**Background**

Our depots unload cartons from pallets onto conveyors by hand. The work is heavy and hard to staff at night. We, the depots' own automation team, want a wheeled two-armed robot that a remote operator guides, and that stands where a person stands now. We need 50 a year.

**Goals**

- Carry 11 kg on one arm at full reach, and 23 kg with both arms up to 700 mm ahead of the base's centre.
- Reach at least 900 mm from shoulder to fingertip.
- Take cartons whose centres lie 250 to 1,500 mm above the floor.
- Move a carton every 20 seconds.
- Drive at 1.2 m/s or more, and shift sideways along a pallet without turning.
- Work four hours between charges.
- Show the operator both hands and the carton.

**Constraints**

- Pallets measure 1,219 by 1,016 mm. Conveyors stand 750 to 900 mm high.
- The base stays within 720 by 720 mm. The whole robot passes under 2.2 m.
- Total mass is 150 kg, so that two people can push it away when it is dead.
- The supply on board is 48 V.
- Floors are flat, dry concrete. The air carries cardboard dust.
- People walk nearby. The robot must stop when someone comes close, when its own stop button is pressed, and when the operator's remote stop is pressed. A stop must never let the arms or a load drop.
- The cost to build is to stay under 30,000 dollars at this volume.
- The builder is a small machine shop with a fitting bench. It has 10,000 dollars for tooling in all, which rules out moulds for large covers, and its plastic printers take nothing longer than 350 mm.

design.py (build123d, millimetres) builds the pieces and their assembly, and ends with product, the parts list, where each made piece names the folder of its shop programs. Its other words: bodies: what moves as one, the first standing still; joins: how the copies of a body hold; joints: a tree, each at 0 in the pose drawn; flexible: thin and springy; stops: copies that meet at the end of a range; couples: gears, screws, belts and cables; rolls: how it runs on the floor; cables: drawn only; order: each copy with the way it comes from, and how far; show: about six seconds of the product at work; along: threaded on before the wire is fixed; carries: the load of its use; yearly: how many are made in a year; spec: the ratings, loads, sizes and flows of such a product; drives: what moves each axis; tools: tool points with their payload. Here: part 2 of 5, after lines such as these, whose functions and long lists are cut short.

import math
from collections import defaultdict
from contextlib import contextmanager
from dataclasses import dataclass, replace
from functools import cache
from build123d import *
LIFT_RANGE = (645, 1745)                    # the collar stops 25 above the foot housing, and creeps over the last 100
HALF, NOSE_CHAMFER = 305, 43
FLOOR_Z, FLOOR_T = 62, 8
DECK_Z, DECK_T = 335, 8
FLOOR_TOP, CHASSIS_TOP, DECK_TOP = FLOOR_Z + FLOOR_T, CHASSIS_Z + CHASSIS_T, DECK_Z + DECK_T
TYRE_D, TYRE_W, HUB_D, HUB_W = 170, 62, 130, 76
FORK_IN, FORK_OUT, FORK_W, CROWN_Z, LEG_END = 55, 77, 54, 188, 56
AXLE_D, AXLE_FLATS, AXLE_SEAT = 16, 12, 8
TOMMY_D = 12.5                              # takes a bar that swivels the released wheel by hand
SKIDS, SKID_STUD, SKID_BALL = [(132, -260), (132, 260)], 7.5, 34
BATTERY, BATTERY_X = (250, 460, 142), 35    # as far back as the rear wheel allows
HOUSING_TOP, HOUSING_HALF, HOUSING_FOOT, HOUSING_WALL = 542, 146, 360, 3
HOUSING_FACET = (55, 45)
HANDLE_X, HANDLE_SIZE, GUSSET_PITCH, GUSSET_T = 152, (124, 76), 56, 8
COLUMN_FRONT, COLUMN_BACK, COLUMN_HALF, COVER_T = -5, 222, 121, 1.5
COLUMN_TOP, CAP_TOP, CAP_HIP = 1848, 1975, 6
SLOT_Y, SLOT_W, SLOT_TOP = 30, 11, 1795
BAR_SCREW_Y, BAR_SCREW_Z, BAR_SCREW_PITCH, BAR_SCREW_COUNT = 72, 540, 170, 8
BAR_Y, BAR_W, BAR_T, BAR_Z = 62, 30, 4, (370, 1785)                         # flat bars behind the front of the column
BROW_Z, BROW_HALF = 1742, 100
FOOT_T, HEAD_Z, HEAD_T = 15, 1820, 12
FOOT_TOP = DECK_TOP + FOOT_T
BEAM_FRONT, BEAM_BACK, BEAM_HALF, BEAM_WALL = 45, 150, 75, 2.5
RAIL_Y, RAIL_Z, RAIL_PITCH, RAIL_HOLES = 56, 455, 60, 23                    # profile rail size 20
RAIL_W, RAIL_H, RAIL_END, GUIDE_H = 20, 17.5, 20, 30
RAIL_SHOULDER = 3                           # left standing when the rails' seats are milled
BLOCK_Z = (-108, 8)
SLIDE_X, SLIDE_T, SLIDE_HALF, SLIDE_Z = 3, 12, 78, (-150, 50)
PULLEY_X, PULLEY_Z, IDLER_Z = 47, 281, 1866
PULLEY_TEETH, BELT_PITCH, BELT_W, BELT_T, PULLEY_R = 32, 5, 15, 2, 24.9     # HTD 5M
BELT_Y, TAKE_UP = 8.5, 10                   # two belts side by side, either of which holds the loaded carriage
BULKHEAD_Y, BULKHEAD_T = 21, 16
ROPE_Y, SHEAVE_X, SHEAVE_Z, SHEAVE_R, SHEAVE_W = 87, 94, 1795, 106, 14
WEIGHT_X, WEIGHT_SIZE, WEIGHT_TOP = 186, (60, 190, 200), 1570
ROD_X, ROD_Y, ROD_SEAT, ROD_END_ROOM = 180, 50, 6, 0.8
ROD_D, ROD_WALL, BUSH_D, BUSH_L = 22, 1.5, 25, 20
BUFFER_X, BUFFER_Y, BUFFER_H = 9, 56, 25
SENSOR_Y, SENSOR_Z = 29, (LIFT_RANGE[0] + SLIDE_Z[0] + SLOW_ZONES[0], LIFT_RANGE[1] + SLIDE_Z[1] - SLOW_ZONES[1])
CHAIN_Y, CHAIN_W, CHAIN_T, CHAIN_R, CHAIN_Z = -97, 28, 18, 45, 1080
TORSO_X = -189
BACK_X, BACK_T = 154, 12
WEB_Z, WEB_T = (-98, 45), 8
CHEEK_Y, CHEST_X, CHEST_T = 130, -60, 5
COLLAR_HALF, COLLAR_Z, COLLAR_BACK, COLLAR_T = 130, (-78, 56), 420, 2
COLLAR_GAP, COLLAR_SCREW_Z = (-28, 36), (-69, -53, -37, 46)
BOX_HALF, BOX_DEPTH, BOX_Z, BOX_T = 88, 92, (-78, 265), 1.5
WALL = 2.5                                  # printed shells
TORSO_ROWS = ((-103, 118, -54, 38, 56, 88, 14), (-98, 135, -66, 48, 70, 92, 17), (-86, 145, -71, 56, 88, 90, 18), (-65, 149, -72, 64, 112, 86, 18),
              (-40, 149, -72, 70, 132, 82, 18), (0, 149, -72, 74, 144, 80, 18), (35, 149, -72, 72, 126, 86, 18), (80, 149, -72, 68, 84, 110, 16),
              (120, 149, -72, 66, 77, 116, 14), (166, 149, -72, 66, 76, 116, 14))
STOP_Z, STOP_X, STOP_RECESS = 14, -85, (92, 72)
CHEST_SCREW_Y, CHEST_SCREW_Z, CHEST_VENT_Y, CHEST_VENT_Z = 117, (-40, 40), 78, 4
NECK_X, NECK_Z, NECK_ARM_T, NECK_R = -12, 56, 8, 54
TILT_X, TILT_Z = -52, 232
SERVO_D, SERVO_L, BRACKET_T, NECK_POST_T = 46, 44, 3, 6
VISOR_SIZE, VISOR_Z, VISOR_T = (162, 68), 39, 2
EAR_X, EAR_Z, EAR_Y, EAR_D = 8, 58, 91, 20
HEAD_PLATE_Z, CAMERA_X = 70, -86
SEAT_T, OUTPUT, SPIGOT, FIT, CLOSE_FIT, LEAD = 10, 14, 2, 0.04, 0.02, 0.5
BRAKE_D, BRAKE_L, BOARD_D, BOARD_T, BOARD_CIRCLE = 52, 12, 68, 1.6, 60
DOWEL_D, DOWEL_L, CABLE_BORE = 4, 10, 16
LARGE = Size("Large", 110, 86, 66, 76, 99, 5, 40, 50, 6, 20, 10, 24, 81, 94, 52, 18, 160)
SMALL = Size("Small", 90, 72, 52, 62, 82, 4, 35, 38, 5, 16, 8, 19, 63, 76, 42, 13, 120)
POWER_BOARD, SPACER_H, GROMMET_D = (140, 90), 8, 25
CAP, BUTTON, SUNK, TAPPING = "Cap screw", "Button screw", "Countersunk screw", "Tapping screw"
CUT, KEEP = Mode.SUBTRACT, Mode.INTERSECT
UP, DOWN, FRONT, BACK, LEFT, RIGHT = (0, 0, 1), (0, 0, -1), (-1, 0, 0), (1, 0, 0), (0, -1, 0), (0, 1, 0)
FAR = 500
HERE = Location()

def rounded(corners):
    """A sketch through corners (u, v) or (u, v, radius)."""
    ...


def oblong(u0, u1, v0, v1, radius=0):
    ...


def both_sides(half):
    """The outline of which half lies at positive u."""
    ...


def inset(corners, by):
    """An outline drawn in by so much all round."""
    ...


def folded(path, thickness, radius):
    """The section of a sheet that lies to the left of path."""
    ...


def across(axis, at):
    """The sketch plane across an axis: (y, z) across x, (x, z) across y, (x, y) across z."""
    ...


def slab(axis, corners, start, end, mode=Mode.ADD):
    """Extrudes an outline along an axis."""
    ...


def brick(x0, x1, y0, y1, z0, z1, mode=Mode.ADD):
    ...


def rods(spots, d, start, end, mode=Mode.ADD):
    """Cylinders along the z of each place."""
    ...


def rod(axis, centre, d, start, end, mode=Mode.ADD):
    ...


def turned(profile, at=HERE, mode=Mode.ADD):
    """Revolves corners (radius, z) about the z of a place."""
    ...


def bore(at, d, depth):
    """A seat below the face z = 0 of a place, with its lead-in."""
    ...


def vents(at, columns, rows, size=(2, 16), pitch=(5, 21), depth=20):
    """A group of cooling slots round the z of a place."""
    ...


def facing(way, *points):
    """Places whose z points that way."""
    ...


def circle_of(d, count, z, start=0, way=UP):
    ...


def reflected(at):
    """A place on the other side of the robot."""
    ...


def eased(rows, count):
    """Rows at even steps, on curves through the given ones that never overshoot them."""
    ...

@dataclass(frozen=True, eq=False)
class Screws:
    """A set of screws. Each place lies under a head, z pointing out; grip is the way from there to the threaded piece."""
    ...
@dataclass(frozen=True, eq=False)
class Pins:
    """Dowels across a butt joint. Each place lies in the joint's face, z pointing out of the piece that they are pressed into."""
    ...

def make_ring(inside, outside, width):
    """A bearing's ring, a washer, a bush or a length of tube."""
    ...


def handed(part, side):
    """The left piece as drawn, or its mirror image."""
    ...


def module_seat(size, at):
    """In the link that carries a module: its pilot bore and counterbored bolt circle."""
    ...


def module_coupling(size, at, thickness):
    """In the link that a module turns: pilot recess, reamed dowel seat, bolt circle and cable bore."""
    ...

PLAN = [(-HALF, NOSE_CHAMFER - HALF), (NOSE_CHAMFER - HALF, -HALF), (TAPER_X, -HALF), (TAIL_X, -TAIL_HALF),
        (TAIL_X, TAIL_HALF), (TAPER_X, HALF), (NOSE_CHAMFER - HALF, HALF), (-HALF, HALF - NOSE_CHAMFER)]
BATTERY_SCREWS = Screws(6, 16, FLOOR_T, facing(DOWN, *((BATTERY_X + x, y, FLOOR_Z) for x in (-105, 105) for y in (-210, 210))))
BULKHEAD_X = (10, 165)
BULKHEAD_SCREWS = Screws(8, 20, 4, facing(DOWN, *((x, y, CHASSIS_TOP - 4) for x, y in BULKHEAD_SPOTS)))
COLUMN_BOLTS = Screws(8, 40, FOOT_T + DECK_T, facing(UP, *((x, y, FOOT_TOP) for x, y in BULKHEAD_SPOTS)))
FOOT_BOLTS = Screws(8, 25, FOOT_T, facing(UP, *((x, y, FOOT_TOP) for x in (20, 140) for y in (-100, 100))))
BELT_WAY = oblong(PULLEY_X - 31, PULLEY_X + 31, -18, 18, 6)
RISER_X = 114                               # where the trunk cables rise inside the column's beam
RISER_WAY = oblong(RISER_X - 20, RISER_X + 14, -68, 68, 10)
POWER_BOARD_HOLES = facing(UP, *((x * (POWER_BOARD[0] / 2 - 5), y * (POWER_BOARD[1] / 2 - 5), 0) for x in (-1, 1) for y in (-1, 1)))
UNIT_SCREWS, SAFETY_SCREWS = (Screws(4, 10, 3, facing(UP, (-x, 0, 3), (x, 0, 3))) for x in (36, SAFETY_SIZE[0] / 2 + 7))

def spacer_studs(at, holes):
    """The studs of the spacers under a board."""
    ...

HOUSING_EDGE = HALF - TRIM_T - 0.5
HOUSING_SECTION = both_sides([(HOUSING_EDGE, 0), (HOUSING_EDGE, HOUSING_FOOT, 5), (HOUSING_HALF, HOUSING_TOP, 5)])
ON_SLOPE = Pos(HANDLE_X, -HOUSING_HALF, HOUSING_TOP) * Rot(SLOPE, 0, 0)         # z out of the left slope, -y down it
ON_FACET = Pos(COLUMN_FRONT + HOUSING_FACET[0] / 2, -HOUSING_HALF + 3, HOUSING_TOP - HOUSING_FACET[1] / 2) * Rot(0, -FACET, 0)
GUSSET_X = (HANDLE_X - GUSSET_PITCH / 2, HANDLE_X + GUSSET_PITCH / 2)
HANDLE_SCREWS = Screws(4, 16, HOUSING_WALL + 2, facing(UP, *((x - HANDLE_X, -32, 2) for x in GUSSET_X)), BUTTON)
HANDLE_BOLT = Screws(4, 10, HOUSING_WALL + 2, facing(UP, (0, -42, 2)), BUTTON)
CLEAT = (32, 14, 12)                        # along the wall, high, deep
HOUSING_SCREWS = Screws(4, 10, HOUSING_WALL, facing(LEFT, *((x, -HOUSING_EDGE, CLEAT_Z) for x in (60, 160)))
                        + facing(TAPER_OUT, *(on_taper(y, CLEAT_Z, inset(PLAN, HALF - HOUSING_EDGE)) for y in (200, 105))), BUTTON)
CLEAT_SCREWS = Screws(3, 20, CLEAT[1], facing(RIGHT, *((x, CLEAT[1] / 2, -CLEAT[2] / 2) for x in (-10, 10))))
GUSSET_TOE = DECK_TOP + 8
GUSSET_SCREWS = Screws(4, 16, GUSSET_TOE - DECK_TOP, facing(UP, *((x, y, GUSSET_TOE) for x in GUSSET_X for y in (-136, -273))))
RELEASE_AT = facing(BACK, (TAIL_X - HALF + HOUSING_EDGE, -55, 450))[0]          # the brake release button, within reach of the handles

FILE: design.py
@cache
def housing_skin(wall):
    with BuildPart() as skin:
        slab("z", inset(PLAN, HALF - HOUSING_EDGE + wall), DECK_TOP, HOUSING_TOP)
        slab("x", inset(HOUSING_SECTION, wall), -FAR, FAR, KEEP)
        slab("y", inset([(COLUMN_FRONT, 0), (FAR, 0), (FAR, HOUSING_TOP), (COLUMN_FRONT + HOUSING_FACET[0], HOUSING_TOP), (COLUMN_FRONT, HOUSING_TOP - HOUSING_FACET[1])], wall), -FAR, FAR, KEEP)
    return skin.part


@cache
def make_foot_housing(side):
    with BuildPart() as housing:
        add(housing_skin(0))
        add(housing_skin(HOUSING_WALL), mode=CUT)
        brick(-FAR, FAR, -0.25, FAR, 0, 2 * FAR, CUT)
        brick(-FAR, COLUMN_BACK + 1, -COLUMN_HALF - 1, 0, 0, 2 * FAR, CUT)
        for screws in (HANDLE_SCREWS, HANDLE_BOLT):
            screws.moved(ON_SLOPE).clear()
        HOUSING_SCREWS.clear()
        rods([ON_FACET, RELEASE_AT] if side == "Left" else [ON_FACET], 16.3, -HOUSING_WALL, 0, CUT)
    return handed(housing.part, side)


@cache
def make_handle_gusset():
    # takes the pull of the handle into the deck
    with BuildPart() as gusset:
        top, low = (tuple((ON_SLOPE * Pos(0, -down, -HOUSING_WALL)).position)[1:] for down in (15, 184))
        outline = [(-128, DECK_TOP, 1), (-128, GUSSET_TOE, 1), (-144, GUSSET_TOE, 3), (-144, top[1], 3), (*top, 4), (*low, 4), (low[0], GUSSET_TOE, 3), (-281, GUSSET_TOE, 1), (-281, DECK_TOP, 1)]
        slab("x", outline, GUSSET_X[0] - GUSSET_T / 2, GUSSET_X[0] + GUSSET_T / 2)
        slab("x", [(-156, DECK_TOP + 12, 8), (-156, 496, 8), (-246, 389, 8), (-246, DECK_TOP + 12, 8)], -FAR, FAR, CUT)
        HANDLE_SCREWS.moved(ON_SLOPE).tap()
        GUSSET_SCREWS.clear()
    return gusset.part


@cache
def make_housing_cleat():
    # stands on the deck behind each screw of a housing's foot
    with BuildPart() as cleat:
        Box(*CLEAT, align=(Align.CENTER, Align.CENTER, Align.MAX))
        replace(HOUSING_SCREWS, spots=(Pos(0, 0, HOUSING_WALL),)).tap()
        CLEAT_SCREWS.clear()
    return cleat.part


@cache
def make_handle():
    # folded down by its spring, plate and bail as one
    with BuildPart() as handle:
        half, drop = HANDLE_SIZE[0] / 2, HANDLE_SIZE[1]
        slab("z", oblong(10 - half, half - 10, -52, -10, 4), 0, 2)
        rod("x", (-15, 6), 10, 10 - half, half - 10)
        slab("z", oblong(-half, half, -drop - 6, -12, 12), 3, 9)
        slab("z", oblong(6 - half, half - 6, -drop, -18, 6), 3, 9, CUT)
        brick(12 - half, half - 12, -drop - 7, -drop + 1, 2, 10, CUT)
        HANDLE_SCREWS.clear()
        HANDLE_BOLT.clear()
    return handle.part


@cache
def make_handle_grip():
    with BuildPart() as grip:
        rod("x", (-HANDLE_SIZE[1] - 3, 8), 15, 12 - HANDLE_SIZE[0] / 2, HANDLE_SIZE[0] / 2 - 12)
    return grip.part


@cache
def make_panel_unit(height):
    with BuildPart() as unit:
        turned([(0, height), (9, height), (10, height - 1), (10, 0), (8, 0), (8, -12), (7, -12), (7, -26), (0, -26)])
    return unit.part


@cache
def make_nut(d, flats, height=-3):
    with BuildPart() as nut:
        with BuildSketch():
            RegularPolygon(flats / 2, 6, major_radius=False)
            Circle(d / 2, mode=CUT)
        extrude(amount=height)
    return nut.part


# ---------------------------------------------------------------- wheel modules, about the tyre's contact with the floor
AXLE_Z = TYRE_D / 2
CROWN_TOP = CHASSIS_TOP - OUTPUT + SPIGOT
CROWN_COUPLING = Pos(0, 0, CHASSIS_TOP) * Rot(0, 0, -90) * Rot(180, 0, 0)
LEG_SCREWS = Screws(6, 30, 15, facing(LEFT, *((x, -FORK_IN - 15, CROWN_Z + 13) for x in (-15, 15))))
AXLE_SCREW = Screws(6, 20, 7, facing(LEFT, (0, -FORK_IN - 15, AXLE_Z)))
HALF_TURN = Rot(0, 0, 180)


@cache
def make_fork_crown():
    with BuildPart() as crown:
        slab("z", both_sides([(FORK_W / 2, -FORK_IN), (FORK_W / 2 + 6, 0, 200), (FORK_W / 2, FORK_IN)]), CROWN_Z, CROWN_TOP)
        module_coupling(SMALL, CROWN_COUPLING, CROWN_TOP - SPIGOT - CROWN_Z)
        slab("z", oblong(-3.5, 3.5, -FORK_IN + 2, 3.5, 3.5), CROWN_Z, CROWN_Z + 10, CUT)      # cable groove
        for at in (HERE, HALF_TURN):
            LEG_SCREWS.moved(at).tap()
    return crown.part


@cache
def make_fork_leg():
    with BuildPart() as leg:
        slab("y", both_sides([(19, LEG_END, 8), (19, 115, 20), (FORK_W / 2, 135, 20), (FORK_W / 2, CROWN_TOP - 2, 3)]), -FORK_OUT, -FORK_IN)
        slab("y", oblong(-AXLE_FLATS / 2, AXLE_FLATS / 2, AXLE_Z - AXLE_D / 2, AXLE_Z + AXLE_D / 2, 4), -FORK_IN - AXLE_SEAT, -FORK_IN, CUT)
        slab("y", oblong(-13, 13, 108, CROWN_Z - 4, 7), -FORK_IN - 12, -FORK_IN, CUT)
        rod("y", (0, CROWN_Z + 13), TOMMY_D, -FORK_OUT, -FORK_IN, CUT)
        LEG_SCREWS.clear(8)
        AXLE_SCREW.clear(8)
    return leg.part


@cache
def make_hub_motor_stator():
    with BuildPart() as stator:
        rod("y", (0, AXLE_Z), 22, -FORK_IN, FORK_IN)
        rod("y", (0, AXLE_Z), HUB_D - 18, -20, 20)
        slab("y", inset(oblong(-AXLE_FLATS / 2, AXLE_FLATS / 2, AXLE_Z - AXLE_D / 2, AXLE_Z + AXLE_D / 2, 4), 0.05), -FORK_IN - AXLE_SEAT, FORK_IN + AXLE_SEAT)
        for at in (HERE, HALF_TURN):
            AXLE_SCREW.moved(at).tap()
    return stator.part


ON_AXLE = Pos(0, 0, AXLE_Z) * Rot(90, 0, 0)


@cache
def make_hub_motor_rotor():
    with BuildPart() as hub:
        r, half = HUB_D / 2, HUB_W / 2
        turned([(11.05, half), (28, half, 20), (r, TYRE_W / 2 - 4), (r, 4 - TYRE_W / 2), (28, -half, 20), (11.05, -half),
                (11.05, -24), (r - 8.5, -22), (r - 8.5, 22), (11.05, 24)], ON_AXLE)
    return hub.part


@cache
def make_tyre():
    # without tread
    with BuildPart() as tyre:
        r, half = TYRE_D / 2, TYRE_W / 2
        turned([(HUB_D / 2, -half), (r, -half, 12), (r, half, 12), (HUB_D / 2, half)], ON_AXLE)
    return tyre.part


@cache
def make_anti_tip_caster():
    # Its ball runs on the floor. It stands firm up to its spring's preload, and gives way to a bump, so that the wheels keep their grip.
    with BuildPart() as caster:
        turned([(0, SKID_STUD), (4, SKID_STUD), (4, 0), (26, 0), (26, -44, 6), (19, -51), (0, -51)])
        with Locations(SKID_CENTRE):
            Sphere(SKID_BALL / 2 + 0.05, mode=CUT)
    return caster.part


SKID_CENTRE = Pos(0, 0, SKID_BALL / 2 - FLOOR_Z)


@cache
def make_caster_ball():
    with BuildPart() as ball:
        Sphere(SKID_BALL / 2)
    return ball.part


# ---------------------------------------------------------------- supply
@cache
def make_battery():
    with BuildPart() as pack:
        slab("z", oblong(BATTERY_X - BATTERY[0] / 2, BATTERY_X + BATTERY[0] / 2, -BATTERY[1] / 2, BATTERY[1] / 2, 10), FLOOR_TOP, FLOOR_TOP + BATTERY[2])
        BATTERY_SCREWS.tap()
    return pack.part


@cache
def make_footed_unit(length, width, height, radius, screws=UNIT_SCREWS):
    with BuildPart() as unit:
        foot = screws.spots[1].position.X + 7
        slab("z", oblong(-foot, foot, -10, 10, 4), 0, 3)
        slab("z", oblong(-length / 2, length / 2, -width / 2, width / 2, radius), 0, height)
        screws.clear()
    return unit.part


@cache
def make_board_spacer(height):
    with BuildPart() as spacer:
        with BuildSketch():
            RegularPolygon(2.5, 6, major_radius=False)
        extrude(amount=-height)
        rod("z", (0, 0), 3, -height - 6, -height)
        rod("z", (0, 0), 3, -6, 0, CUT)
    return spacer.part


@cache
def make_power_board():
    with BuildPart() as board:
        slab("z", oblong(-POWER_BOARD[0] / 2, POWER_BOARD[0] / 2, -POWER_BOARD[1] / 2, POWER_BOARD[1] / 2), 0, BOARD_T)
        rods(POWER_BOARD_HOLES, 3.2, 0, BOARD_T, CUT)
    return board.part


# ================================================================ column and lift
RAIL_LENGTH = (RAIL_HOLES - 1) * RAIL_PITCH + 2 * RAIL_END
BUFFER_POST = LIFT_RANGE[0] + SLIDE_Z[0] - BUFFER_H - FOOT_TOP
HEAD_TOP = HEAD_Z + HEAD_T
BEAM_PORTS = [(x, side * (BEAM_HALF - 8)) for x in (BEAM_FRONT + 8, BEAM_BACK - 8) for side in (-1, 1)]
BEAM_FOOT_SCREWS = Screws(8, 25, 6, facing(DOWN, *((x, y, FOOT_TOP - 6) for x, y in BEAM_PORTS)))
BEAM_HEAD_SCREWS = Screws(8, 25, HEAD_T, facing(UP, *((x, y, HEAD_TOP) for x, y in BEAM_PORTS)))
RAIL_SCREWS = Screws(5, 16, 9, facing(FRONT, *((BEAM_FRONT - 9, 0, RAIL_Z + RAIL_END + k * RAIL_PITCH) for k in range(RAIL_HOLES))))
BUFFER_SPOTS = [(BUFFER_X, side * BUFFER_Y) for side in (-1, 1)]
BUFFER_POST_SCREWS = Screws(6, 20, 8, facing(DOWN, *((x, y, FOOT_TOP - 8) for x, y in BUFFER_SPOTS)))
CAP_LIP = 3
COVER_FOOT_SCREWS = Screws(4, 10, COVER_T, facing(FRONT, *((COLUMN_FRONT, y, DECK_TOP + 8) for y in (-80, -12, 12, 80)))
                           + facing(BACK, *((COLUMN_BACK, y, DECK_TOP + 8) for y in (-80, -20, 20, 80))), BUTTON)
COVER_HEAD_SCREWS = Screws(4, 12, COVER_T + CAP_LIP, facing(FRONT, *((COLUMN_FRONT, y, HEAD_Z + 6) for y in (-40, 40)))
                           + facing(BACK, *((COLUMN_BACK, y, HEAD_Z + 6) for y in (-60, -20, 20, 60))), BUTTON)
GEARBOX_AT = Pos(PULLEY_X, BULKHEAD_Y + BULKHEAD_T, PULLEY_Z) * Rot(90, 0, 0)
GEARBOX_SCREWS = Screws(6, 20, 9, circle_of(70, 4, 9, 45))
PULLEY_SCREW = Screws(6, 16, 2, facing(UP, (0, 0, 52)))
IDLER_LEG, IDLER_LEG_T, IDLER_TOP = 21, 12, IDLER_Z + 38 + TAKE_UP
IDLER_FOOT_SCREWS = Screws(5, 16, 6, facing(DOWN, *((PULLEY_X + x, side * (IDLER_LEG + IDLER_LEG_T / 2), HEAD_TOP - 6) for x in (-13, 13) for side in (-1, 1))))
TENSION_SCREWS = Screws(5, 50, IDLER_TOP - IDLER_Z - 6, facing(UP, *((PULLEY_X, side * (IDLER_LEG + IDLER_LEG_T / 2), IDLER_TOP) for side in (-1, 1))))
SHEAVE_END = ROPE_Y + SHEAVE_W / 2 - 2
SHEAVE_SCREWS = Screws(8, 20, 5, facing(LEFT, (SHEAVE_X, -SHEAVE_END - 5, SHEAVE_Z)) + facing(RIGHT, (SHEAVE_X, SHEAVE_END + 5, SHEAVE_Z)))
CHAIN_EAR = CHAIN_Y + CHAIN_W / 2
CHAIN_SCREWS = Screws(4, 16, -CHAIN_EAR - BEAM_HALF, facing(LEFT, *((BEAM_BACK - 8, CHAIN_EAR, CHAIN_Z + z) for z in (26, 42))))
TRUNK_Z = CHAIN_Z + 100                     # where the trunk cables leave the beam
SENSORS_AT = facing(FRONT, *((BEAM_FRONT, SENSOR_Y, z) for z in SENSOR_Z))


def beam_section(milled=True):
    """The extrusion's outline and its void, with pads behind the rails and bosses for the end screws. Of a land in front of each pad, milling leaves the rail's shoulder."""
    front, back, half = BEAM_FRONT + BEAM_WALL, BEAM_BACK - BEAM_WALL, BEAM_HALF - BEAM_WALL
    side = [(front, 44, 2), (front + 7, 44, 2), (front + 7, half - 13, 2), (front + 13, half - 13, 2), (front + 13, half, 2), (back - 13, half, 2), (back - 13, half - 13, 2), (back, half - 13, 2)]
    top, edge = BEAM_FRONT - RAIL_SHOULDER, RAIL_Y - RAIL_W / 2
    start, end = edge - RAIL_SHOULDER, edge if milled else edge + RAIL_W + 1
    outside = [(BEAM_FRONT, start, 0), (top, start, 0), (top, end, 0), (BEAM_FRONT, end, 0), (BEAM_FRONT, BEAM_HALF, 2), (BEAM_BACK, BEAM_HALF, 2)]
    return tuple(half + [(x, -y, r) for x, y, r in half[::-1]] for half in (outside, side))


@cache
def make_column_beam():
    with BuildPart() as beam:
        outline, void = beam_section()
        slab("z", outline, FOOT_TOP, HEAD_Z)
        slab("z", void, FOOT_TOP, HEAD_Z, CUT)
        for side in (-1, 1):
            rods(RAIL_SCREWS.moved(Pos(0, side * RAIL_Y)).spots, 5, -RAIL_SCREWS.grip - BEAM_WALL - 7, -RAIL_SCREWS.grip, CUT)
        BEAM_FOOT_SCREWS.tap()
        BEAM_HEAD_SCREWS.tap()
        rod("y", (SHEAVE_X, SHEAVE_Z), 20.25, -BEAM_HALF, BEAM_HALF, CUT)
        rod("y", (RISER_X, TRUNK_Z), GROMMET_D, -BEAM_HALF, BEAM_WALL - BEAM_HALF, CUT)
        rods(SENSORS_AT, 8, -BEAM_WALL, 0, CUT)
        CHAIN_SCREWS.tap()
    return beam.part


@cache
def make_grommet():
    with BuildPart() as grommet:
        r = GROMMET_D / 2 + 0.05
        turned([(r - 1.5, 1.5), (r + 2, 1.5), (r + 2, 0), (r, 0), (r, -4), (r - 1.5, -4)])
    return grommet.part


@cache
def make_column_foot():
    with BuildPart() as foot:
        slab("z", inset(oblong(COLUMN_FRONT, COLUMN_BACK, -COLUMN_HALF, COLUMN_HALF, 8), COVER_T), DECK_TOP, FOOT_TOP)
        slab("z", BELT_WAY, DECK_TOP, FOOT_TOP, CUT)
        slab("z", RISER_WAY, DECK_TOP, FOOT_TOP, CUT)
        slab("z", oblong(180, 203, -33, 33, 8), DECK_TOP, FOOT_TOP, CUT)
        for side in (-1, 1):
            slab("z", oblong(40, 120, side * 86, side * 107, 8), DECK_TOP, FOOT_TOP, CUT)
            slab("z", oblong(162, 203, side * 66, side * 107, 8), DECK_TOP, FOOT_TOP, CUT)
            rod("z", (ROD_X, side * ROD_Y), ROD_D + 0.25, FOOT_TOP - ROD_SEAT, FOOT_TOP, CUT)
        BEAM_FOOT_SCREWS.clear(FOOT_T)
        BUFFER_POST_SCREWS.clear(FOOT_T)
        COLUMN_BOLTS.clear()
        FOOT_BOLTS.clear()
        COVER_FOOT_SCREWS.tap()
    return foot.part


@cache
def make_column_head():
    with BuildPart() as head:
        slab("z", oblong(COLUMN_FRONT + COVER_T + CAP_LIP, COLUMN_BACK - COVER_T - CAP_LIP, -BEAM_HALF - 2, BEAM_HALF + 2, 4), HEAD_Z, HEAD_TOP)
        slab("z", BELT_WAY, HEAD_Z, HEAD_TOP, CUT)
        slab("z", oblong(92, 190, -33, 33, 10), HEAD_Z, HEAD_TOP, CUT)
        for side in (-1, 1):
            rod("z", (ROD_X, side * ROD_Y), ROD_D + 0.25, HEAD_Z, HEAD_Z + ROD_SEAT, CUT)
        BEAM_HEAD_SCREWS.clear()
        IDLER_FOOT_SCREWS.clear(HEAD_T)
        Screws(6, 10, 0, facing(DOWN, *((x, y, HEAD_Z) for x, y in BUFFER_SPOTS))).tap()
        COVER_HEAD_SCREWS.tap()
    return head.part


@cache
def make_lift_rail():
    with BuildPart() as rail:
        slab("z", rail_section(0), RAIL_Z, RAIL_Z + RAIL_LENGTH)
        RAIL_SCREWS.clear(RAIL_H)
    return rail.part


def rail_section(gap):
    top, half = BEAM_FRONT - RAIL_H - gap, RAIL_W / 2 + gap
    side = [(BEAM_FRONT, half), (top + 12, half), (top + 10, half - 2), (top + 7, half - 2), (top + 5, half), (top, half)]
    return side + [(x, -y) for x, y in side[::-1]]


BLOCK_SCREWS = Screws(5, 12, 6.5, facing(FRONT, *((SLIDE_X + SLIDE_T - 6.5, y, z) for y in (-16, 16) for z in (-18, 18))))


@cache
def make_guide_block():
    with BuildPart() as block:
        brick(BEAM_FRONT - GUIDE_H, BEAM_FRONT - 4.6, -22, 22, -38.5, 38.5)
        slab("z", rail_section(0.05), -FAR, FAR, CUT)
        BLOCK_SCREWS.tap()
    return block.part


@cache
def make_buffer():
    with BuildPart() as buffer:
        turned([(0, -10), (3, -10), (3, 0), (8, 0), (8, BUFFER_H, 2), (0, BUFFER_H)])
    return buffer.part


@cache
def make_limit_switch():
    # with its lock nut, by which the gap to the slide is set
    with BuildPart() as switch:
        turned([(0, -10), (4, -10), (4, 0), (6, 0), (6, 3), (4, 3), (4, GUIDE_H - 1.5), (0, GUIDE_H - 1.5)])
    return switch.part


@cache
def make_lift_bulkhead():
    # stands under the column and carries the lift motor
    with BuildPart() as plate:
        slab("y", oblong(BULKHEAD_X[0] - 14, BULKHEAD_X[1] + 13, CHASSIS_TOP, DECK_Z, 3), BULKHEAD_Y, BULKHEAD_Y + BULKHEAD_T)
        slab("y", oblong(95, 150, CHASSIS_TOP + 16, DECK_Z - 16, 12), 0, FAR, CUT)
        bore(GEARBOX_AT * Rot(180, 0, 0), 60, 4)
        rods([GEARBOX_AT], 34, 0, BULKHEAD_T, CUT)
        GEARBOX_SCREWS.moved(GEARBOX_AT).clear(BULKHEAD_T)
        BULKHEAD_SCREWS.tap()
        COLUMN_BOLTS.tap()
    return plate.part


@cache
def make_lift_motor():
    with BuildPart() as motor:
        rod("z", (0, 0), 60 - FIT, 0, 3)
        rod("z", (0, 0), 80, -75, 0)
        slab("z", oblong(-40, 40, -40, 40, 8), -205, -75)
        rod("z", (0, 0), 70, -240, -205)
        rod("z", (0, 0), 25.1, -40, 3, CUT)
        GEARBOX_SCREWS.tap()
    return motor.part


@cache
def make_lift_motor_shaft():
    with BuildPart() as shaft:
        turned([(0, -39.9), (12.5, -39.9), (12.5, 19), (9.99, 19), (9.99, 49.5), (0, 49.5)])
        brick(0, 12.5, -2.98, 2.98, 21, 47)     # key 6 x 6, as one with the shaft
        PULLEY_SCREW.tap()
    return shaft.part


def pulley():
    """A toothed pulley with three flanges, about the middle one."""
    rod("z", (0, 0), 2 * PULLEY_R, -18, 18)
    with PolarLocations(PULLEY_R - 0.5, PULLEY_TEETH):
        Cylinder(1.6, 36, mode=CUT)
    for side in (-1, 1):
        rod("z", (0, 0), 57, side * 16.5, side * 18)
    rod("z", (0, 0), 57, -0.5, 0.5)


@cache
def make_drive_pulley():
    with BuildPart() as wheel:
        pulley()
        rod("z", (0, 0), 20, -18, 18, CUT)
        rod("z", (0, 0), 30, 13, 18, CUT)
        brick(0, 12.8, -3, 3, -18, 18, CUT)
    return wheel.part


@cache
def make_idler_pulley():
    with BuildPart() as wheel:
        pulley()
        rod("z", (0, 0), 20.1, -18, 18, CUT)
        rod("z", (0, 0), 28.1, -16.05, 16.05, CUT)
    return wheel.part


@cache
def make_idler_axle():
    with BuildPart() as axle:
        rod("z", (0, 0), 28, -16, 16)
        rod("z", (0, 0), 20, 0.2 - IDLER_LEG, IDLER_LEG - 0.2)
        brick(-5.9, 5.9, -6, 6, -IDLER_LEG - IDLER_LEG_T, IDLER_LEG + IDLER_LEG_T)
        TENSION_SCREWS.moved(IDLER_AT.inverse()).tap()
    return axle.part


IDLER_AT = Pos(PULLEY_X, 0, IDLER_Z) * Rot(90, 0, 0)


@cache
def make_idler_fork():
    with BuildPart() as fork:
        out, slot = IDLER_LEG + IDLER_LEG_T, IDLER_Z + 6 + TAKE_UP + 5.5
        slab("x", both_sides([(IDLER_LEG, IDLER_TOP - 8, 6), (IDLER_LEG, HEAD_TOP), (out, HEAD_TOP), (out, IDLER_TOP)]), PULLEY_X - 20, PULLEY_X + 20)
        slab("y", [(PULLEY_X - 6, HEAD_Z), (PULLEY_X + 6, HEAD_Z), (PULLEY_X + 6, slot, 5.5), (PULLEY_X - 6, slot, 5.5)], -out, out, CUT)      # the axle rises in these slots as the belts are tensioned
        TENSION_SCREWS.clear()
        IDLER_FOOT_SCREWS.tap()
    return fork.part


@cache
def make_lift_belt():
    # an open length with twelve teeth under a clamp at each end; drawn closed and without teeth
    with BuildPart() as belt:
        loop = oblong(PULLEY_X - PULLEY_R, PULLEY_X + PULLEY_R, PULLEY_Z - PULLEY_R, IDLER_Z + PULLEY_R, PULLEY_R)
        slab("y", inset(loop, -BELT_T), -BELT_W / 2, BELT_W / 2)
        slab("y", loop, -BELT_W / 2, BELT_W / 2, CUT)
    return belt.part


@cache
def make_sheave_shaft():
    with BuildPart() as shaft:
        rod("y", (SHEAVE_X, SHEAVE_Z), 20, 0.3 - SHEAVE_END, SHEAVE_END - 0.3)
        SHEAVE_SCREWS.tap()
    return shaft.part


@cache
def make_sheave():
    with BuildPart() as sheave:
        r, middle = SHEAVE_R + 2, SHEAVE_W / 2
        turned([(21 + LEAD, 0), (r, 0), (r, middle - 2), (SHEAVE_R - 1.5, middle - 2), (SHEAVE_R - 1.5, middle + 2), (r, middle + 2), (r, SHEAVE_W),
                (19, SHEAVE_W), (19, 12), (20.96, 12), (20.96, LEAD)])
        rods(circle_of(130, 6, 0), 50, 0, SHEAVE_W, CUT)
    return sheave.part


def make_guide_rod():
    return make_ring(ROD_D - 2 * ROD_WALL, ROD_D, HEAD_Z - FOOT_TOP + 2 * ROD_SEAT - ROD_END_ROOM)


@cache
def make_counterweight():
    with BuildPart() as weight:
        depth, width, height = WEIGHT_SIZE
        brick(WEIGHT_X - depth / 2, WEIGHT_X + depth / 2, -width / 2, width / 2, -height / 2, height / 2)
        for side in (-1, 1):
            rod("z", (ROD_X, side * ROD_Y), BUSH_D, -height / 2, height / 2, CUT)
        Screws(6, 12, 0, ROPE_ENDS).tap()
    return weight.part


ROPE_ENDS = facing(UP, *((SHEAVE_X + SHEAVE_R, side * ROPE_Y, WEIGHT_SIZE[2] / 2) for side in (-1, 1)))


@cache
def make_rope_terminal():
    with BuildPart() as terminal:
        turned([(0, -12), (3, -12), (3, 0), (5, 0), (5, 5), (3.2, 7), (3.2, 30), (0, 30)])
    return terminal.part


# ---------------------------------------------------------------- column covers
BAR_SCREWS = Screws(3, 6, COVER_T, facing(FRONT, *((COLUMN_FRONT, -BAR_SCREW_Y, BAR_SCREW_Z + k * BAR_SCREW_PITCH) for k in range(BAR_SCREW_COUNT))), BUTTON)
BROW_SCREWS = Screws(3, 6, COVER_T, facing(FRONT, *((COLUMN_FRONT, side * (2 * BAR_Y - BAR_SCREW_Y), BAR_Z[1] - 15) for side in (-1, 1))), BUTTON)
BAR_OVER = Pos(2 * (COLUMN_FRONT + COVER_T) + BAR_T, 0) * HALF_TURN         # the right bar is the left one turned over


@cache
def make_front_bar(tapped):
    # stiffens the strip, or ties a cover's edge to the strip's brow
    with BuildPart() as bar:
        brick(COLUMN_FRONT + COVER_T, COLUMN_FRONT + COVER_T + BAR_T, -BAR_W / 2, BAR_W / 2, *BAR_Z)
        if tapped:
            for screws in (BAR_SCREWS, replace(BROW_SCREWS, spots=BROW_SCREWS.spots[:1])):
                screws.moved(Pos(0, BAR_Y)).tap()
    return bar.part


@cache
def make_column_cover(side):
    with BuildPart() as cover:
        slab("z", folded([(COLUMN_FRONT, -SLOT_Y - SLOT_W / 2), (COLUMN_FRONT, -COLUMN_HALF), (COLUMN_BACK, -COLUMN_HALF), (COLUMN_BACK, -0.25)], COVER_T, 2), DECK_TOP, COLUMN_TOP)
        brick(-FAR, 0, -BROW_HALF - 0.5, 0, BROW_Z - 0.5, COLUMN_TOP, CUT)
        for screws in (COVER_FOOT_SCREWS, COVER_HEAD_SCREWS, BAR_SCREWS):
            screws.clear()
    return handed(cover.part, side)


@cache
def make_column_strip():
    with BuildPart() as strip:
        inner, outer = SLOT_Y - SLOT_W / 2, SLOT_Y + SLOT_W / 2
        slab("x", both_sides([(inner, DECK_TOP), (inner, SLOT_TOP, 3), (outer, SLOT_TOP, 3), (outer, BROW_Z), (BROW_HALF, BROW_Z), (BROW_HALF, COLUMN_TOP)]), COLUMN_FRONT, COLUMN_FRONT + COVER_T)
        for side in (-1, 1):
            slab("x", oblong(side * ROPE_Y - 9, side * ROPE_Y + 9, SHEAVE_Z - 49, SHEAVE_Z + 49, 2), -FAR, 0, CUT)
        for screws in (COVER_FOOT_SCREWS, COVER_HEAD_SCREWS, BROW_SCREWS):
            screws.clear()
    return strip.part


@cache
def make_sheave_guard():
    with BuildPart() as guard:
        section = [(COLUMN_FRONT, -22), (COLUMN_FRONT, 22), (COLUMN_FRONT - 15, 22, 8), (COLUMN_FRONT - 15, -22, 8)]
        face, bottom, top, bevel = COLUMN_FRONT - 15, SHEAVE_Z - 47, SHEAVE_Z + 51, 8
        slab("z", section, bottom, top)
        slab("y", [(0, bottom), (face + bevel, bottom), (face, bottom + bevel), (face, top - bevel), (face + bevel, top), (0, top)], -FAR, FAR, KEEP)
        slab("y", inset([(0, 0), (face, 0), (face, top - bevel), (face + bevel, top), (0, top)], 3), -9, 9, CUT)
    return guard.part


@cache
def cap_skin(wall):
    with BuildPart() as skin:
        middle, half = (COLUMN_FRONT + COLUMN_BACK) / 2, (COLUMN_BACK - COLUMN_FRONT) / 2
        slab("x", inset(both_sides([(COLUMN_HALF, HEAD_Z), (COLUMN_HALF, COLUMN_TOP + 58, 75), (48, CAP_TOP, 80)]), wall), COLUMN_FRONT, COLUMN_BACK)
        side = both_sides([(half, HEAD_Z), (half, COLUMN_TOP + 66, 80), (48, CAP_TOP, 80)])
        slab("y", inset([(middle + x, *rest) for x, *rest in side], wall), -FAR, FAR, KEEP)
        hips = skin.edges().filter_by(lambda e: abs(e.center().X - middle) > 1 and abs(e.center().Y) > 1)
        fillet(hips, CAP_HIP - wall)
    return skin.part


@cache
def make_column_cap():
    with BuildPart() as cap:
        add(cap_skin(0))
        add(cap_skin(HOUSING_WALL), mode=CUT)
        brick(-FAR, FAR, -FAR, FAR, HEAD_Z, COLUMN_TOP, CUT)
        for x in (COLUMN_FRONT + COVER_T, COLUMN_BACK - COVER_T - CAP_LIP):     # tongues between the covers and the head plate
            brick(x, x + CAP_LIP, -BEAM_HALF + 5, BEAM_HALF - 5, HEAD_Z, COLUMN_TOP + 8)
        COVER_HEAD_SCREWS.clear()
    return cap.part


# ---------------------------------------------------------------- carriage, about the shoulders' height
SLIDE_BACK = SLIDE_X + SLIDE_T
BELT_X = PULLEY_X - PULLEY_R - BELT_T
CLAMP_Z, CLAMP_L = (-108, -42), 12 * BELT_PITCH         # a clamp for each end of the belts
CLAMP_SCREWS = Screws(4, 20, BELT_X + BELT_T - SLIDE_X - 5, facing(FRONT, *((SLIDE_X + 5, y, z) for y in (-19.5, 19.5) for z in (-18, 18))))
WEB_X = TORSO_X + BACK_X + BACK_T
WEB_SCREWS = Screws(5, 50, SLIDE_X - WEB_X + BACK_T, facing(FRONT, *((WEB_X - BACK_T, side * SLOT_Y, z) for side in (-1, 1) for z in (-88, -72, 15, 35))))

WEB_PINS = Pins(tuple(at for way, x in ((FRONT, WEB_X), (BACK, SLIDE_X)) for at in facing(way, (x, 0, -80), (x, 0, 25))), DOWEL_D, DOWEL_L)
WEB_SPOTS = [Pos(0, side * SLOT_Y) for side in (-1, 1)]
BLOCK_SPOTS = [Pos(0, side * RAIL_Y, z) for side in (-1, 1) for z in BLOCK_Z]
CABLE_Z, CABLE_PITCH = -51, 6.5
CABLE_HEIGHTS = [CABLE_Z + (k - 1.5) * CABLE_PITCH for k in range(4)]       # the trunk passes the slot inside the left web
CABLE_WAY = (CABLE_Z - 14, CABLE_Z + 14)
GUARD_T, GUARD_LAP, GUARD_FOOT = 1.2, 2, (16, 2.5)
GUARD_SCREWS = Screws(3, 8, GUARD_FOOT[1], facing(LEFT, *((x, -WEB_T / 2, CABLE_WAY[1] + GUARD_FOOT[0] / 2) for x in (WEB_X + 5, WEB_X + 14))), SUNK)
CHAIN_END_X, CHAIN_END_Z = RISER_X - 2 * CHAIN_R, -140
CHAIN_END_SCREWS = Screws(4, 12, -CHAIN_EAR - SLIDE_HALF, facing(LEFT, *((SLIDE_X + SLIDE_T / 2, CHAIN_EAR, CHAIN_END_Z + z) for z in (26, 40))))


@cache
def make_slide_plate():
    with BuildPart() as plate:
        slab("x", oblong(-SLIDE_HALF, SLIDE_HALF, *SLIDE_Z, 4), SLIDE_X, SLIDE_BACK)
        half = BELT_Y + BELT_W / 2
        slab("x", oblong(-half, half, CLAMP_Z[0] - CLAMP_L / 2, CLAMP_Z[1] + CLAMP_L / 2, 3), SLIDE_BACK, BELT_X)       # pad in front of the belts
        slab("x", oblong(-58, -25, *CABLE_WAY, 6), SLIDE_X, SLIDE_BACK, CUT)
        slab("x", oblong(-18, 18, 0, 35, 8), SLIDE_X, SLIDE_BACK, CUT)
        for at in BLOCK_SPOTS:
            BLOCK_SCREWS.moved(at).clear(SLIDE_T)
        for z in CLAMP_Z:
            CLAMP_SCREWS.moved(Pos(0, 0, z)).clear(SLIDE_T)
        for at in WEB_SPOTS:
            WEB_PINS.moved(at).clear(DOWEL_L / 2 + 1)
        WEB_SCREWS.tap()
        CHAIN_END_SCREWS.tap()
    return plate.part


@cache
def make_belt_clamp():
    with BuildPart() as clamp:
        brick(BELT_X + BELT_T, BELT_X + BELT_T + 8, -24, 24, -CLAMP_L / 2, CLAMP_L / 2)
        CLAMP_SCREWS.tap()
    return clamp.part


@cache
def make_carriage_web():
    with BuildPart() as web:
        slab("y", oblong(WEB_X, SLIDE_X, *WEB_Z), -WEB_T / 2, WEB_T / 2)
        WEB_SCREWS.moved(Pos(0, -SLOT_Y)).clear()
        WEB_PINS.ream()
        brick(WEB_X, SLIDE_X, -WEB_T / 2, WEB_T / 2 - GUARD_T, *CABLE_WAY, CUT)     # open at the side: the made-up cables are laid in
        slab("x", guard_section(0.3), WEB_X, SLIDE_X, CUT)
        GUARD_SCREWS.tap()
    return web.part


def guard_section(gap):
    face, (low, high), (length, thick) = -WEB_T / 2, CABLE_WAY, GUARD_FOOT
    bottom, top = low - GUARD_LAP - gap, high + length + gap
    return [(face, bottom), (face + GUARD_T, bottom), (face + GUARD_T, high), (face + thick, high), (face + thick, top), (face, top)]


@cache
def make_cable_guard():
    # shuts the web's channel, and keeps the cables off the edge of the column's slot
    with BuildPart() as guard:
        slab("x", guard_section(0), WEB_X + 0.3, SLIDE_X - 0.3)
        GUARD_SCREWS.clear()
    return guard.part


@cache
def make_chain_bracket(x, z, screws):
    with BuildPart() as bracket:
        mouth, ear = oblong(x - CHAIN_T / 2 - 2, x + CHAIN_T / 2 + 2, CHAIN_EAR - CHAIN_W, CHAIN_EAR, 2), screws.spots[0].position.X
        slab("z", mouth, z, z + 18)
        slab("z", inset(mouth, 1.5), z, z + 18, CUT)
        brick(min(ear, x) - 6, max(ear, x) + 6, CHAIN_EAR, CHAIN_EAR + screws.grip, z, z + 50)
        screws.clear()
    return bracket.part

# ================================================================ torso, about the middle of the shoulder axis
BACK_FACE = BACK_X + BACK_T
CHEEK_OUT = CHEEK_Y + SEAT_T
PITCH_SEAT = facing(LEFT, (0, -CHEEK_Y, 0))[0]
CHEEK_SCREWS = Screws(5, 20, 6, facing(BACK, *((BACK_X + 6, -CHEEK_Y - SEAT_T / 2, z) for z in (-32, -12, 12, 32))))
CHEEK_PINS = Pins(facing(BACK, *((BACK_X, -CHEEK_Y - SEAT_T / 2, z) for z in (-22, 22))))
CHEST_PLATE_SCREWS = Screws(5, 12, CHEST_T, facing(FRONT, *((CHEST_X - CHEST_T, -CHEEK_Y - SEAT_T / 2, z) for z in (-16, 16))))
CHEST_SCREWS = Screws(4, 20, 15, facing(FRONT, *((CHEST_X - CHEST_T - 15, side * CHEST_SCREW_Y, z) for side in (-1, 1) for z in CHEST_SCREW_Z)))
TORSO_SCREWS = Screws(4, 12, 6, facing(LEFT, *((x, -CHEEK_OUT - 6, z) for x in (65, 120) for z in (-40, 40))), BUTTON)
COLLAR_SCREWS = Screws(4, 10, COLLAR_T, facing(LEFT, *((BACK_X + BACK_T / 2, -COLLAR_HALF, z) for z in (-54, 48))), BUTTON)
NECK_ARM_SCREWS = Screws(5, 12, 3, facing(UP, *((BACK_X + BACK_T / 2, y, NECK_Z + 3) for y in (-18, 0, 18))))
ANCHOR_Z, ANCHOR_L = -56, 16
ANCHOR_SCREWS = Screws(6, 16, BACK_T - 2, facing(FRONT, *((BACK_X + 2, side * ROPE_Y, ANCHOR_Z) for side in (-1, 1))))
TORSO_BOARD_AT = Plane((BACK_X - SPACER_H, 0, 7), x_dir=RIGHT, z_dir=FRONT).location
FANS_AT = facing(FRONT, *((CHEST_X - CHEST_T, side * CHEST_VENT_Y, CHEST_VENT_Z) for side in (-1, 1)))
FAN_SCREWS = Screws(3, 16, 10, facing(UP, (-16, -16, 10), (16, 16, 10)))
STOP_AT = facing(FRONT, (STOP_X, 0, STOP_Z))[0]
ANTENNA, ANTENNA_X, ANTENNA_Y, ANTENNA_Z = (64, 14, 1), 9, 104, 99          # under the hood's slopes, about 17 and more from any metal
ANTENNAS_AT = [Plane((ANTENNA_X, side * ANTENNA_Y, ANTENNA_Z), x_dir=(0, side, -1), z_dir=BACK).location for side in (-1, 1)]
IN_TORSO = Pos(-TORSO_X, 0)


def twice(screws):
    """A set on the left side and its mirror image."""
    return replace(screws, spots=screws.spots + tuple(map(reflected, screws.spots)))


@cache
def make_back_plate():
    with BuildPart() as plate:
        side = COLLAR_HALF - COLLAR_T
        slab("x", both_sides([(55, -100, 6), (55, -66, 6), (side, -66, 2), (side, -42, 2), (CHEEK_OUT + 2, -42, 2), (CHEEK_OUT + 2, 39, 2), (side, 39, 2), (side, NECK_Z, 2)]), BACK_X, BACK_FACE)
        slab("x", oblong(-42, -18, *CABLE_WAY, 7), BACK_X, BACK_FACE, CUT)
        for side in (-1, 1):
            slab("x", oblong(side * 109, side * 121, BOX_CABLE_Z - 13, BOX_CABLE_Z + 13, 5.5), BACK_X, BACK_FACE, CUT)
        for at in WEB_SPOTS:
            WEB_PINS.moved(IN_TORSO * at).clear(BACK_T)
        twice(CHEEK_PINS).clear(BACK_T)
        WEB_SCREWS.moved(IN_TORSO).clear()
        twice(CHEEK_SCREWS).clear(BACK_T)
        ANCHOR_SCREWS.clear(BACK_T)
        twice(COLLAR_SCREWS).tap()
        NECK_ARM_SCREWS.tap()
        spacer_studs(TORSO_BOARD_AT, POWER_BOARD_HOLES).tap()
    return plate.part


@cache
def make_rope_anchor():
    with BuildPart() as anchor:
        rod("z", (0, 0), 16, 0, ANCHOR_L - 1)
        rod("z", (0, 0), 6, 0, 8, CUT)
    return anchor.part


@cache
def make_torso_cheek():
    # carries a shoulder
    with BuildPart() as cheek:
        slab("y", [(CHEST_X, -56, 30), (60, -56, 100), (BACK_X, -48, 3), (BACK_X, 48, 3), (60, 56, 100), (CHEST_X, 56, 30)], -CHEEK_OUT, -CHEEK_Y)
        module_seat(LARGE, PITCH_SEAT)
        for screws in (CHEEK_SCREWS, CHEST_PLATE_SCREWS, TORSO_SCREWS):
            screws.tap()
        CHEEK_PINS.ream()
    return cheek.part


@cache
def make_chest_plate():
    with BuildPart() as plate:
        slab("x", both_sides([(CHEEK_Y, -50, 6), (CHEEK_OUT + 2, -24, 6), (CHEEK_OUT + 2, 24, 6), (CHEEK_Y, 50, 6)]), CHEST_X - CHEST_T, CHEST_X)
        slab("x", oblong(-42, 42, -36, 38, 10), CHEST_X - CHEST_T, CHEST_X, CUT)
        rods(FANS_AT, 36, -CHEST_T, 0, CUT)
        for at in FANS_AT:
            FAN_SCREWS.moved(at).tap()
        twice(CHEST_PLATE_SCREWS).clear()
        CHEST_SCREWS.tap()
    return plate.part


@cache
def make_fan():
    # frame and impeller as one
    with BuildPart() as fan:
        slab("z", oblong(-20, 20, -20, 20, 4), 0, 10)
        rod("z", (0, 0), 38, 0, 10, CUT)
        rod("z", (0, 0), 20, 0, 9)
        with PolarLocations(14.5, 5):
            Box(10, 5, 1.5, align=(Align.CENTER, Align.CENTER, Align.MIN))
        FAN_SCREWS.clear()
    return fan.part


@cache
def torso_skin(wall):
    rows = [(x + wall * (x < -90), *rest) for x, *rest in TORSO_ROWS]
    sections = [across("x", x) * rounded(inset(both_sides([(half, bottom, r), (half, side, r), (flat, top, r)]), wall * 1.15))
                for x, half, bottom, side, top, flat, r in eased(rows, 20)]
    with BuildPart() as skin:
        loft(sections)
    return skin.part


def torso_shell():
    """The whole shell, with the openings for neck and shoulders."""
    add(torso_skin(0))
    add(torso_skin(WALL), mode=CUT)
    rod("y", (0, 0), 88, -FAR, FAR, CUT)
    rod("z", (NECK_X, 0), 2 * NECK_R + 4, NECK_Z, FAR, CUT)


@cache
def make_chest_shell():
    with BuildPart() as shell:
        torso_shell()
        brick(-0.2, FAR, -FAR, FAR, -FAR, FAR, CUT)
        brick(NECK_X, 0, -NECK_R - 2, NECK_R + 2, NECK_Z, FAR, CUT)
        front = TORSO_ROWS[0][0]
        recess = oblong(-STOP_RECESS[0] / 2, STOP_RECESS[0] / 2, STOP_Z - STOP_RECESS[1] / 2, STOP_Z + STOP_RECESS[1] / 2, 22)
        loft([across("x", front + 1) * rounded(inset(recess, -WALL)), across("x", STOP_X + WALL) * rounded(inset(recess, 10 - WALL))])
        loft([across("x", front - 0.5) * rounded(recess), across("x", STOP_X) * rounded(inset(recess, 10))], mode=CUT)
        rods([STOP_AT], 22.3, -WALL, 0, CUT)
        CHEST_SCREWS.bosses(torso_skin(WALL / 2), 25)
        for y in (-CHEST_VENT_Y, CHEST_VENT_Y):
            for dy in (-13, 13):
                vents(Plane((front, y + dy, CHEST_VENT_Z), x_dir=RIGHT, z_dir=FRONT).location, 4, 2, depth=8)
    return shell.part


@cache
def make_torso_shell(bottom, top):
    # parted behind the shoulders, so that the tray drops away from the boards with the arms in place
    with BuildPart() as shell:
        torso_shell()
        brick(-FAR, 0.2, -FAR, FAR, -FAR, FAR, CUT)
        brick(BACK_X - 8, FAR, -58, 58, -FAR, 0, CUT)
        twice(TORSO_SCREWS).bosses(torso_skin(WALL / 2), 6)
        with BuildPart():                   # a rib for each antenna
            with Locations(*ANTENNAS_AT):
                Box(ANTENNA[0] + 4, 2 * ANTENNA[1], WALL, align=(Align.CENTER, Align.CENTER, Align.MAX))
            add(torso_skin(WALL / 2), mode=KEEP)
        brick(-FAR, FAR, -FAR, FAR, bottom, top, KEEP)
    return shell.part


@cache
def make_antenna():
    with BuildPart() as antenna:
        Box(*ANTENNA, align=(Align.CENTER, Align.CENTER, Align.MIN))
    return antenna.part


@cache
def make_stop_button():
    with BuildPart() as button:
        turned([(0, 20), (17, 18, 5), (17, 10), (10, 9), (10, 4), (14.5, 4), (14.5, 0), (11, 0), (11, -12), (10, -12), (10, -36), (0, -36)])
    return button.part


# ---------------------------------------------------------------- collar and computer box
BOX_FRONT, BOX_BACK = COLLAR_BACK + BOX_T, COLLAR_BACK + BOX_DEPTH
BOX_SCREWS = Screws(4, 6, BOX_T, facing(BACK, *((BOX_FRONT, y, z) for y in (-60, 60) for z in (-55, 35))), BUTTON)
COLLAR_BACK_SCREWS = Screws(3, 6, COLLAR_T, facing(LEFT, *((COLLAR_BACK - 12, -COLLAR_HALF, z) for z in COLLAR_SCREW_Z)), BUTTON)
LID_SCREWS = Screws(3, 6, BOX_T, facing(LEFT, *((COLLAR_BACK + 12, -BOX_HALF, z) for z in (BOX_Z[0] + 20, 62, BOX_Z[1] - 20))), BUTTON)
COMPUTER_SCREWS = Screws(3, 6, 3, facing(BACK, *((BOX_FRONT + 3, y, z) for y in (-50, 50) for z in (72, 246))), BUTTON)
RADIO_AT = facing(BACK, (BOX_FRONT, 0, -10))[0]
RADIO_SCREWS = replace(UNIT_SCREWS, grip=3 + BOX_T).moved(RADIO_AT)
BOX_CABLE_Y, BOX_CABLE_Z = 66, -10


CLIP_T, CLIP_X = 4, (230, 320, 392)
CLIPS_AT = (facing(RIGHT, *((x, COLLAR_T - COLLAR_HALF, BOX_CABLE_Z) for x in CLIP_X))
            + (Plane((COLLAR_BACK - COLLAR_T, -104, BOX_CABLE_Z), x_dir=RIGHT, z_dir=FRONT).location,))


@cache
def make_cable_clip():
    # holds the flat cables to the collar, clear of the column
    with BuildPart() as clip:
        brick(-6, 6, -16, 16, 0, CLIP_T)
        brick(-6, 6, -14, 14, 0.6, CLIP_T - 0.8, CUT)
    return clip.part


@cache
def make_collar_side():
    with BuildPart() as panel:
        slab("y", oblong(BACK_X, COLLAR_BACK - 5, *COLLAR_Z), -COLLAR_HALF, COLLAR_T - COLLAR_HALF)
        brick(0, BACK_FACE + 1, -FAR, FAR, -44, 41, CUT)
        brick(0, BACK_FACE + 1, -FAR, FAR, -FAR, -64, CUT)
        COLLAR_SCREWS.clear()
        COLLAR_BACK_SCREWS.clear()
    return panel.part


@cache
def make_collar_back():
    with BuildPart() as back:
        half, tab = COLLAR_HALF - COLLAR_T, COLLAR_BACK - 20
        slab("z", folded([(tab, -half), (COLLAR_BACK, -half), (COLLAR_BACK, half), (tab, half)], COLLAR_T, 2), *COLLAR_Z)
        for side in (-1, 1):
            brick(0, FAR, side * (half - 6), side * FAR, *COLLAR_GAP, CUT)
            rod("x", (side * BOX_CABLE_Y, BOX_CABLE_Z), GROMMET_D, COLLAR_BACK - COLLAR_T, COLLAR_BACK, CUT)
        for screws in (BOX_SCREWS, RADIO_SCREWS, twice(COLLAR_BACK_SCREWS)):
            screws.nut_holes(COLLAR_T)
    return back.part


@cache
def make_computer_tray():
    with BuildPart() as tray:
        half, (bottom, top) = BOX_HALF - BOX_T, BOX_Z
        slab("y", folded([(BOX_BACK - BOX_T - 3, top), (COLLAR_BACK, top), (COLLAR_BACK, bottom), (BOX_BACK - BOX_T - 3, bottom)], BOX_T, 2), 4.5 - half, half - 4.5)
        slab("z", folded([(COLLAR_BACK + 20, half), (COLLAR_BACK, half), (COLLAR_BACK, -half), (COLLAR_BACK + 20, -half)], BOX_T, 2), bottom + 6, top - 6)
        for side in (-1, 1):
            rod("x", (side * BOX_CABLE_Y, BOX_CABLE_Z), GROMMET_D, COLLAR_BACK, BOX_FRONT, CUT)
        BOX_SCREWS.clear()
        RADIO_SCREWS.clear()
        twice(LID_SCREWS).nut_holes(BOX_T)
        COMPUTER_SCREWS.nut_holes(BOX_T)
    return tray.part


@cache
def make_computer_lid():
    with BuildPart() as lid:
        slab("z", folded([(COLLAR_BACK + 1, -BOX_HALF), (BOX_BACK, -BOX_HALF), (BOX_BACK, BOX_HALF), (COLLAR_BACK + 1, BOX_HALF)], BOX_T, 2), *BOX_Z)
        with BuildSketch(Plane.XZ):
            with Locations((COLLAR_BACK + 51, 158)):
                with GridLocations(9, 9, 7, 21):
                    Circle(2.75)
        extrude(amount=BOX_HALF, both=True, mode=CUT)
        twice(LID_SCREWS).clear()
    return lid.part


@cache
def make_computer():
    with BuildPart() as computer:
        slab("x", oblong(-62, 62, 64, 254, 4), BOX_FRONT, BOX_FRONT + 3)
        slab("x", oblong(-62, 62, 82, 236, 4), BOX_FRONT, BOX_FRONT + 62)
        with Locations((BOX_FRONT + 62, 0, 159)):
            with GridLocations(0, 12, 1, 9):
                Box(30, 7, 154, mode=CUT)
        COMPUTER_SCREWS.clear()
    return computer.part


# ================================================================ neck and head
SERVO_SCREWS = Screws(3, 10, 4.5, circle_of(37, 4, 4.5, 45))        # from the front, through the neck arm
SERVO_BACK_SCREWS = Screws(3, 12, NECK_POST_T, circle_of(30, 4, -SERVO_L - NECK_POST_T, 45, DOWN))
HORN_TOP = NECK_ARM_T + 2
HORN_SCREWS = Screws(3, 8, BRACKET_T, circle_of(17, 4, HORN_TOP + BRACKET_T, 45))
NECK_POST_SCREWS = Screws(3, 10, NECK_POST_T, circle_of(17, 4, NECK_Z + HORN_TOP + NECK_POST_T, 45))
PAN_AT = Pos(NECK_X, 0, NECK_Z)
TILT_AT = facing(RIGHT, (0, 17, 0))[0]      # the tilt servo's face, from the middle of the tilt axis
POST_Y = 17 - SERVO_L - NECK_POST_T
NECK_FOOT = NECK_Z + HORN_TOP
ON_TILT = Pos(TILT_X, 0, TILT_Z)
NECK_COVER_SCREWS = Screws(3, 16, 10, facing(LEFT, *((x, POST_Y - 10, z) for x, z in ((-18, 160), (-31, 188)))))
HEAD_SCREWS = Screws(4, 16, 11, facing(UP, *((x, 0, HEAD_PLATE_Z + 11) for x in (-55, 10))))
CAMERA_SCREWS = Screws(3, 25, 21, facing(FRONT, *((CAMERA_X - 21, y, VISOR_Z + 4) for y in (-9, 9))))
EARS_AT = facing(LEFT, (EAR_X, -EAR_Y, EAR_Z)) + facing(RIGHT, (EAR_X, EAR_Y, EAR_Z))


@cache
def make_neck_servo():
    with BuildPart() as case:
        rod("z", (0, 0), SERVO_D, -SERVO_L, 0)
        turned(servo_output(0.05), mode=CUT)
        SERVO_SCREWS.tap()
        SERVO_BACK_SCREWS.tap()
    return case.part


def servo_output(gap):
    return [(0, -10 - gap), (14 + gap, -10 - gap), (14 + gap, gap - 4), (12.5 + gap, gap - 4), (12.5 + gap, HORN_TOP), (0, HORN_TOP)]


@cache
def make_neck_servo_horn():
    with BuildPart() as horn:
        turned(servo_output(0))
        rod("z", (0, 0), 7.9, HORN_TOP, HORN_TOP + 2)
        HORN_SCREWS.tap()
    return horn.part


@cache
def make_neck_arm():
    with BuildPart() as arm:
        slab("z", [(NECK_X - 27, -27, 27), (BACK_FACE, -27, 3), (BACK_FACE, 27, 3), (NECK_X - 27, 27, 27)], NECK_Z, NECK_Z + NECK_ARM_T)
        rod("z", (NECK_X, 0), 26, NECK_Z, NECK_Z + NECK_ARM_T, CUT)
        slab("z", oblong(20, 135, -14, 14, 10), NECK_Z, NECK_Z + NECK_ARM_T, CUT)
        SERVO_SCREWS.moved(PAN_AT).clear(NECK_ARM_T)
        NECK_ARM_SCREWS.clear(NECK_ARM_T)
    return arm.part


@cache
def make_neck_post():
    with BuildPart() as post:
        slab("x", folded([(POST_Y, FAR), (POST_Y, NECK_FOOT), (18, NECK_FOOT)], NECK_POST_T, 9), -FAR, FAR)
        slab("y", [(18, 0), (18, 125, 40), (TILT_X + 20, TILT_Z - 12, 40), (TILT_X + 20, TILT_Z + 20, 19), (TILT_X - 20, TILT_Z + 20, 19), (TILT_X - 20, TILT_Z - 10, 20), (-18, 115, 40), (-18, 0)], -FAR, FAR, KEEP)
        rod("z", (0, 0), 8.2, NECK_FOOT, NECK_FOOT + NECK_POST_T, CUT)
        NECK_POST_SCREWS.clear()
        SERVO_BACK_SCREWS.moved(ON_TILT * TILT_AT).clear()
        NECK_COVER_SCREWS.tap()
    return post.part


@cache
def neck_skin(wall):
    rows = ((0, 88, NECK_R, NECK_R), (0, 146, NECK_R, NECK_R), (-22, 178, 47, 52), (-44, 207, 39, 48))     # x, z, half length, half width
    with BuildPart() as skin:
        for x, z, length, width in rows:
            with BuildSketch(Plane.XY.offset(z)):
                with Locations((x, 0)):
                    Ellipse(length - wall, width - wall)
        loft(ruled=True)
    return skin.part


@cache
def make_neck_cover():
    with BuildPart() as cover:
        add(neck_skin(0))
        add(neck_skin(WALL), mode=CUT)
        slab("x", oblong(-14, 14, 132, 186, 8), 0, FAR, CUT)        # the head's cables leave here
        NECK_COVER_SCREWS.bosses(neck_skin(WALL / 2), 14)
    return cover.part
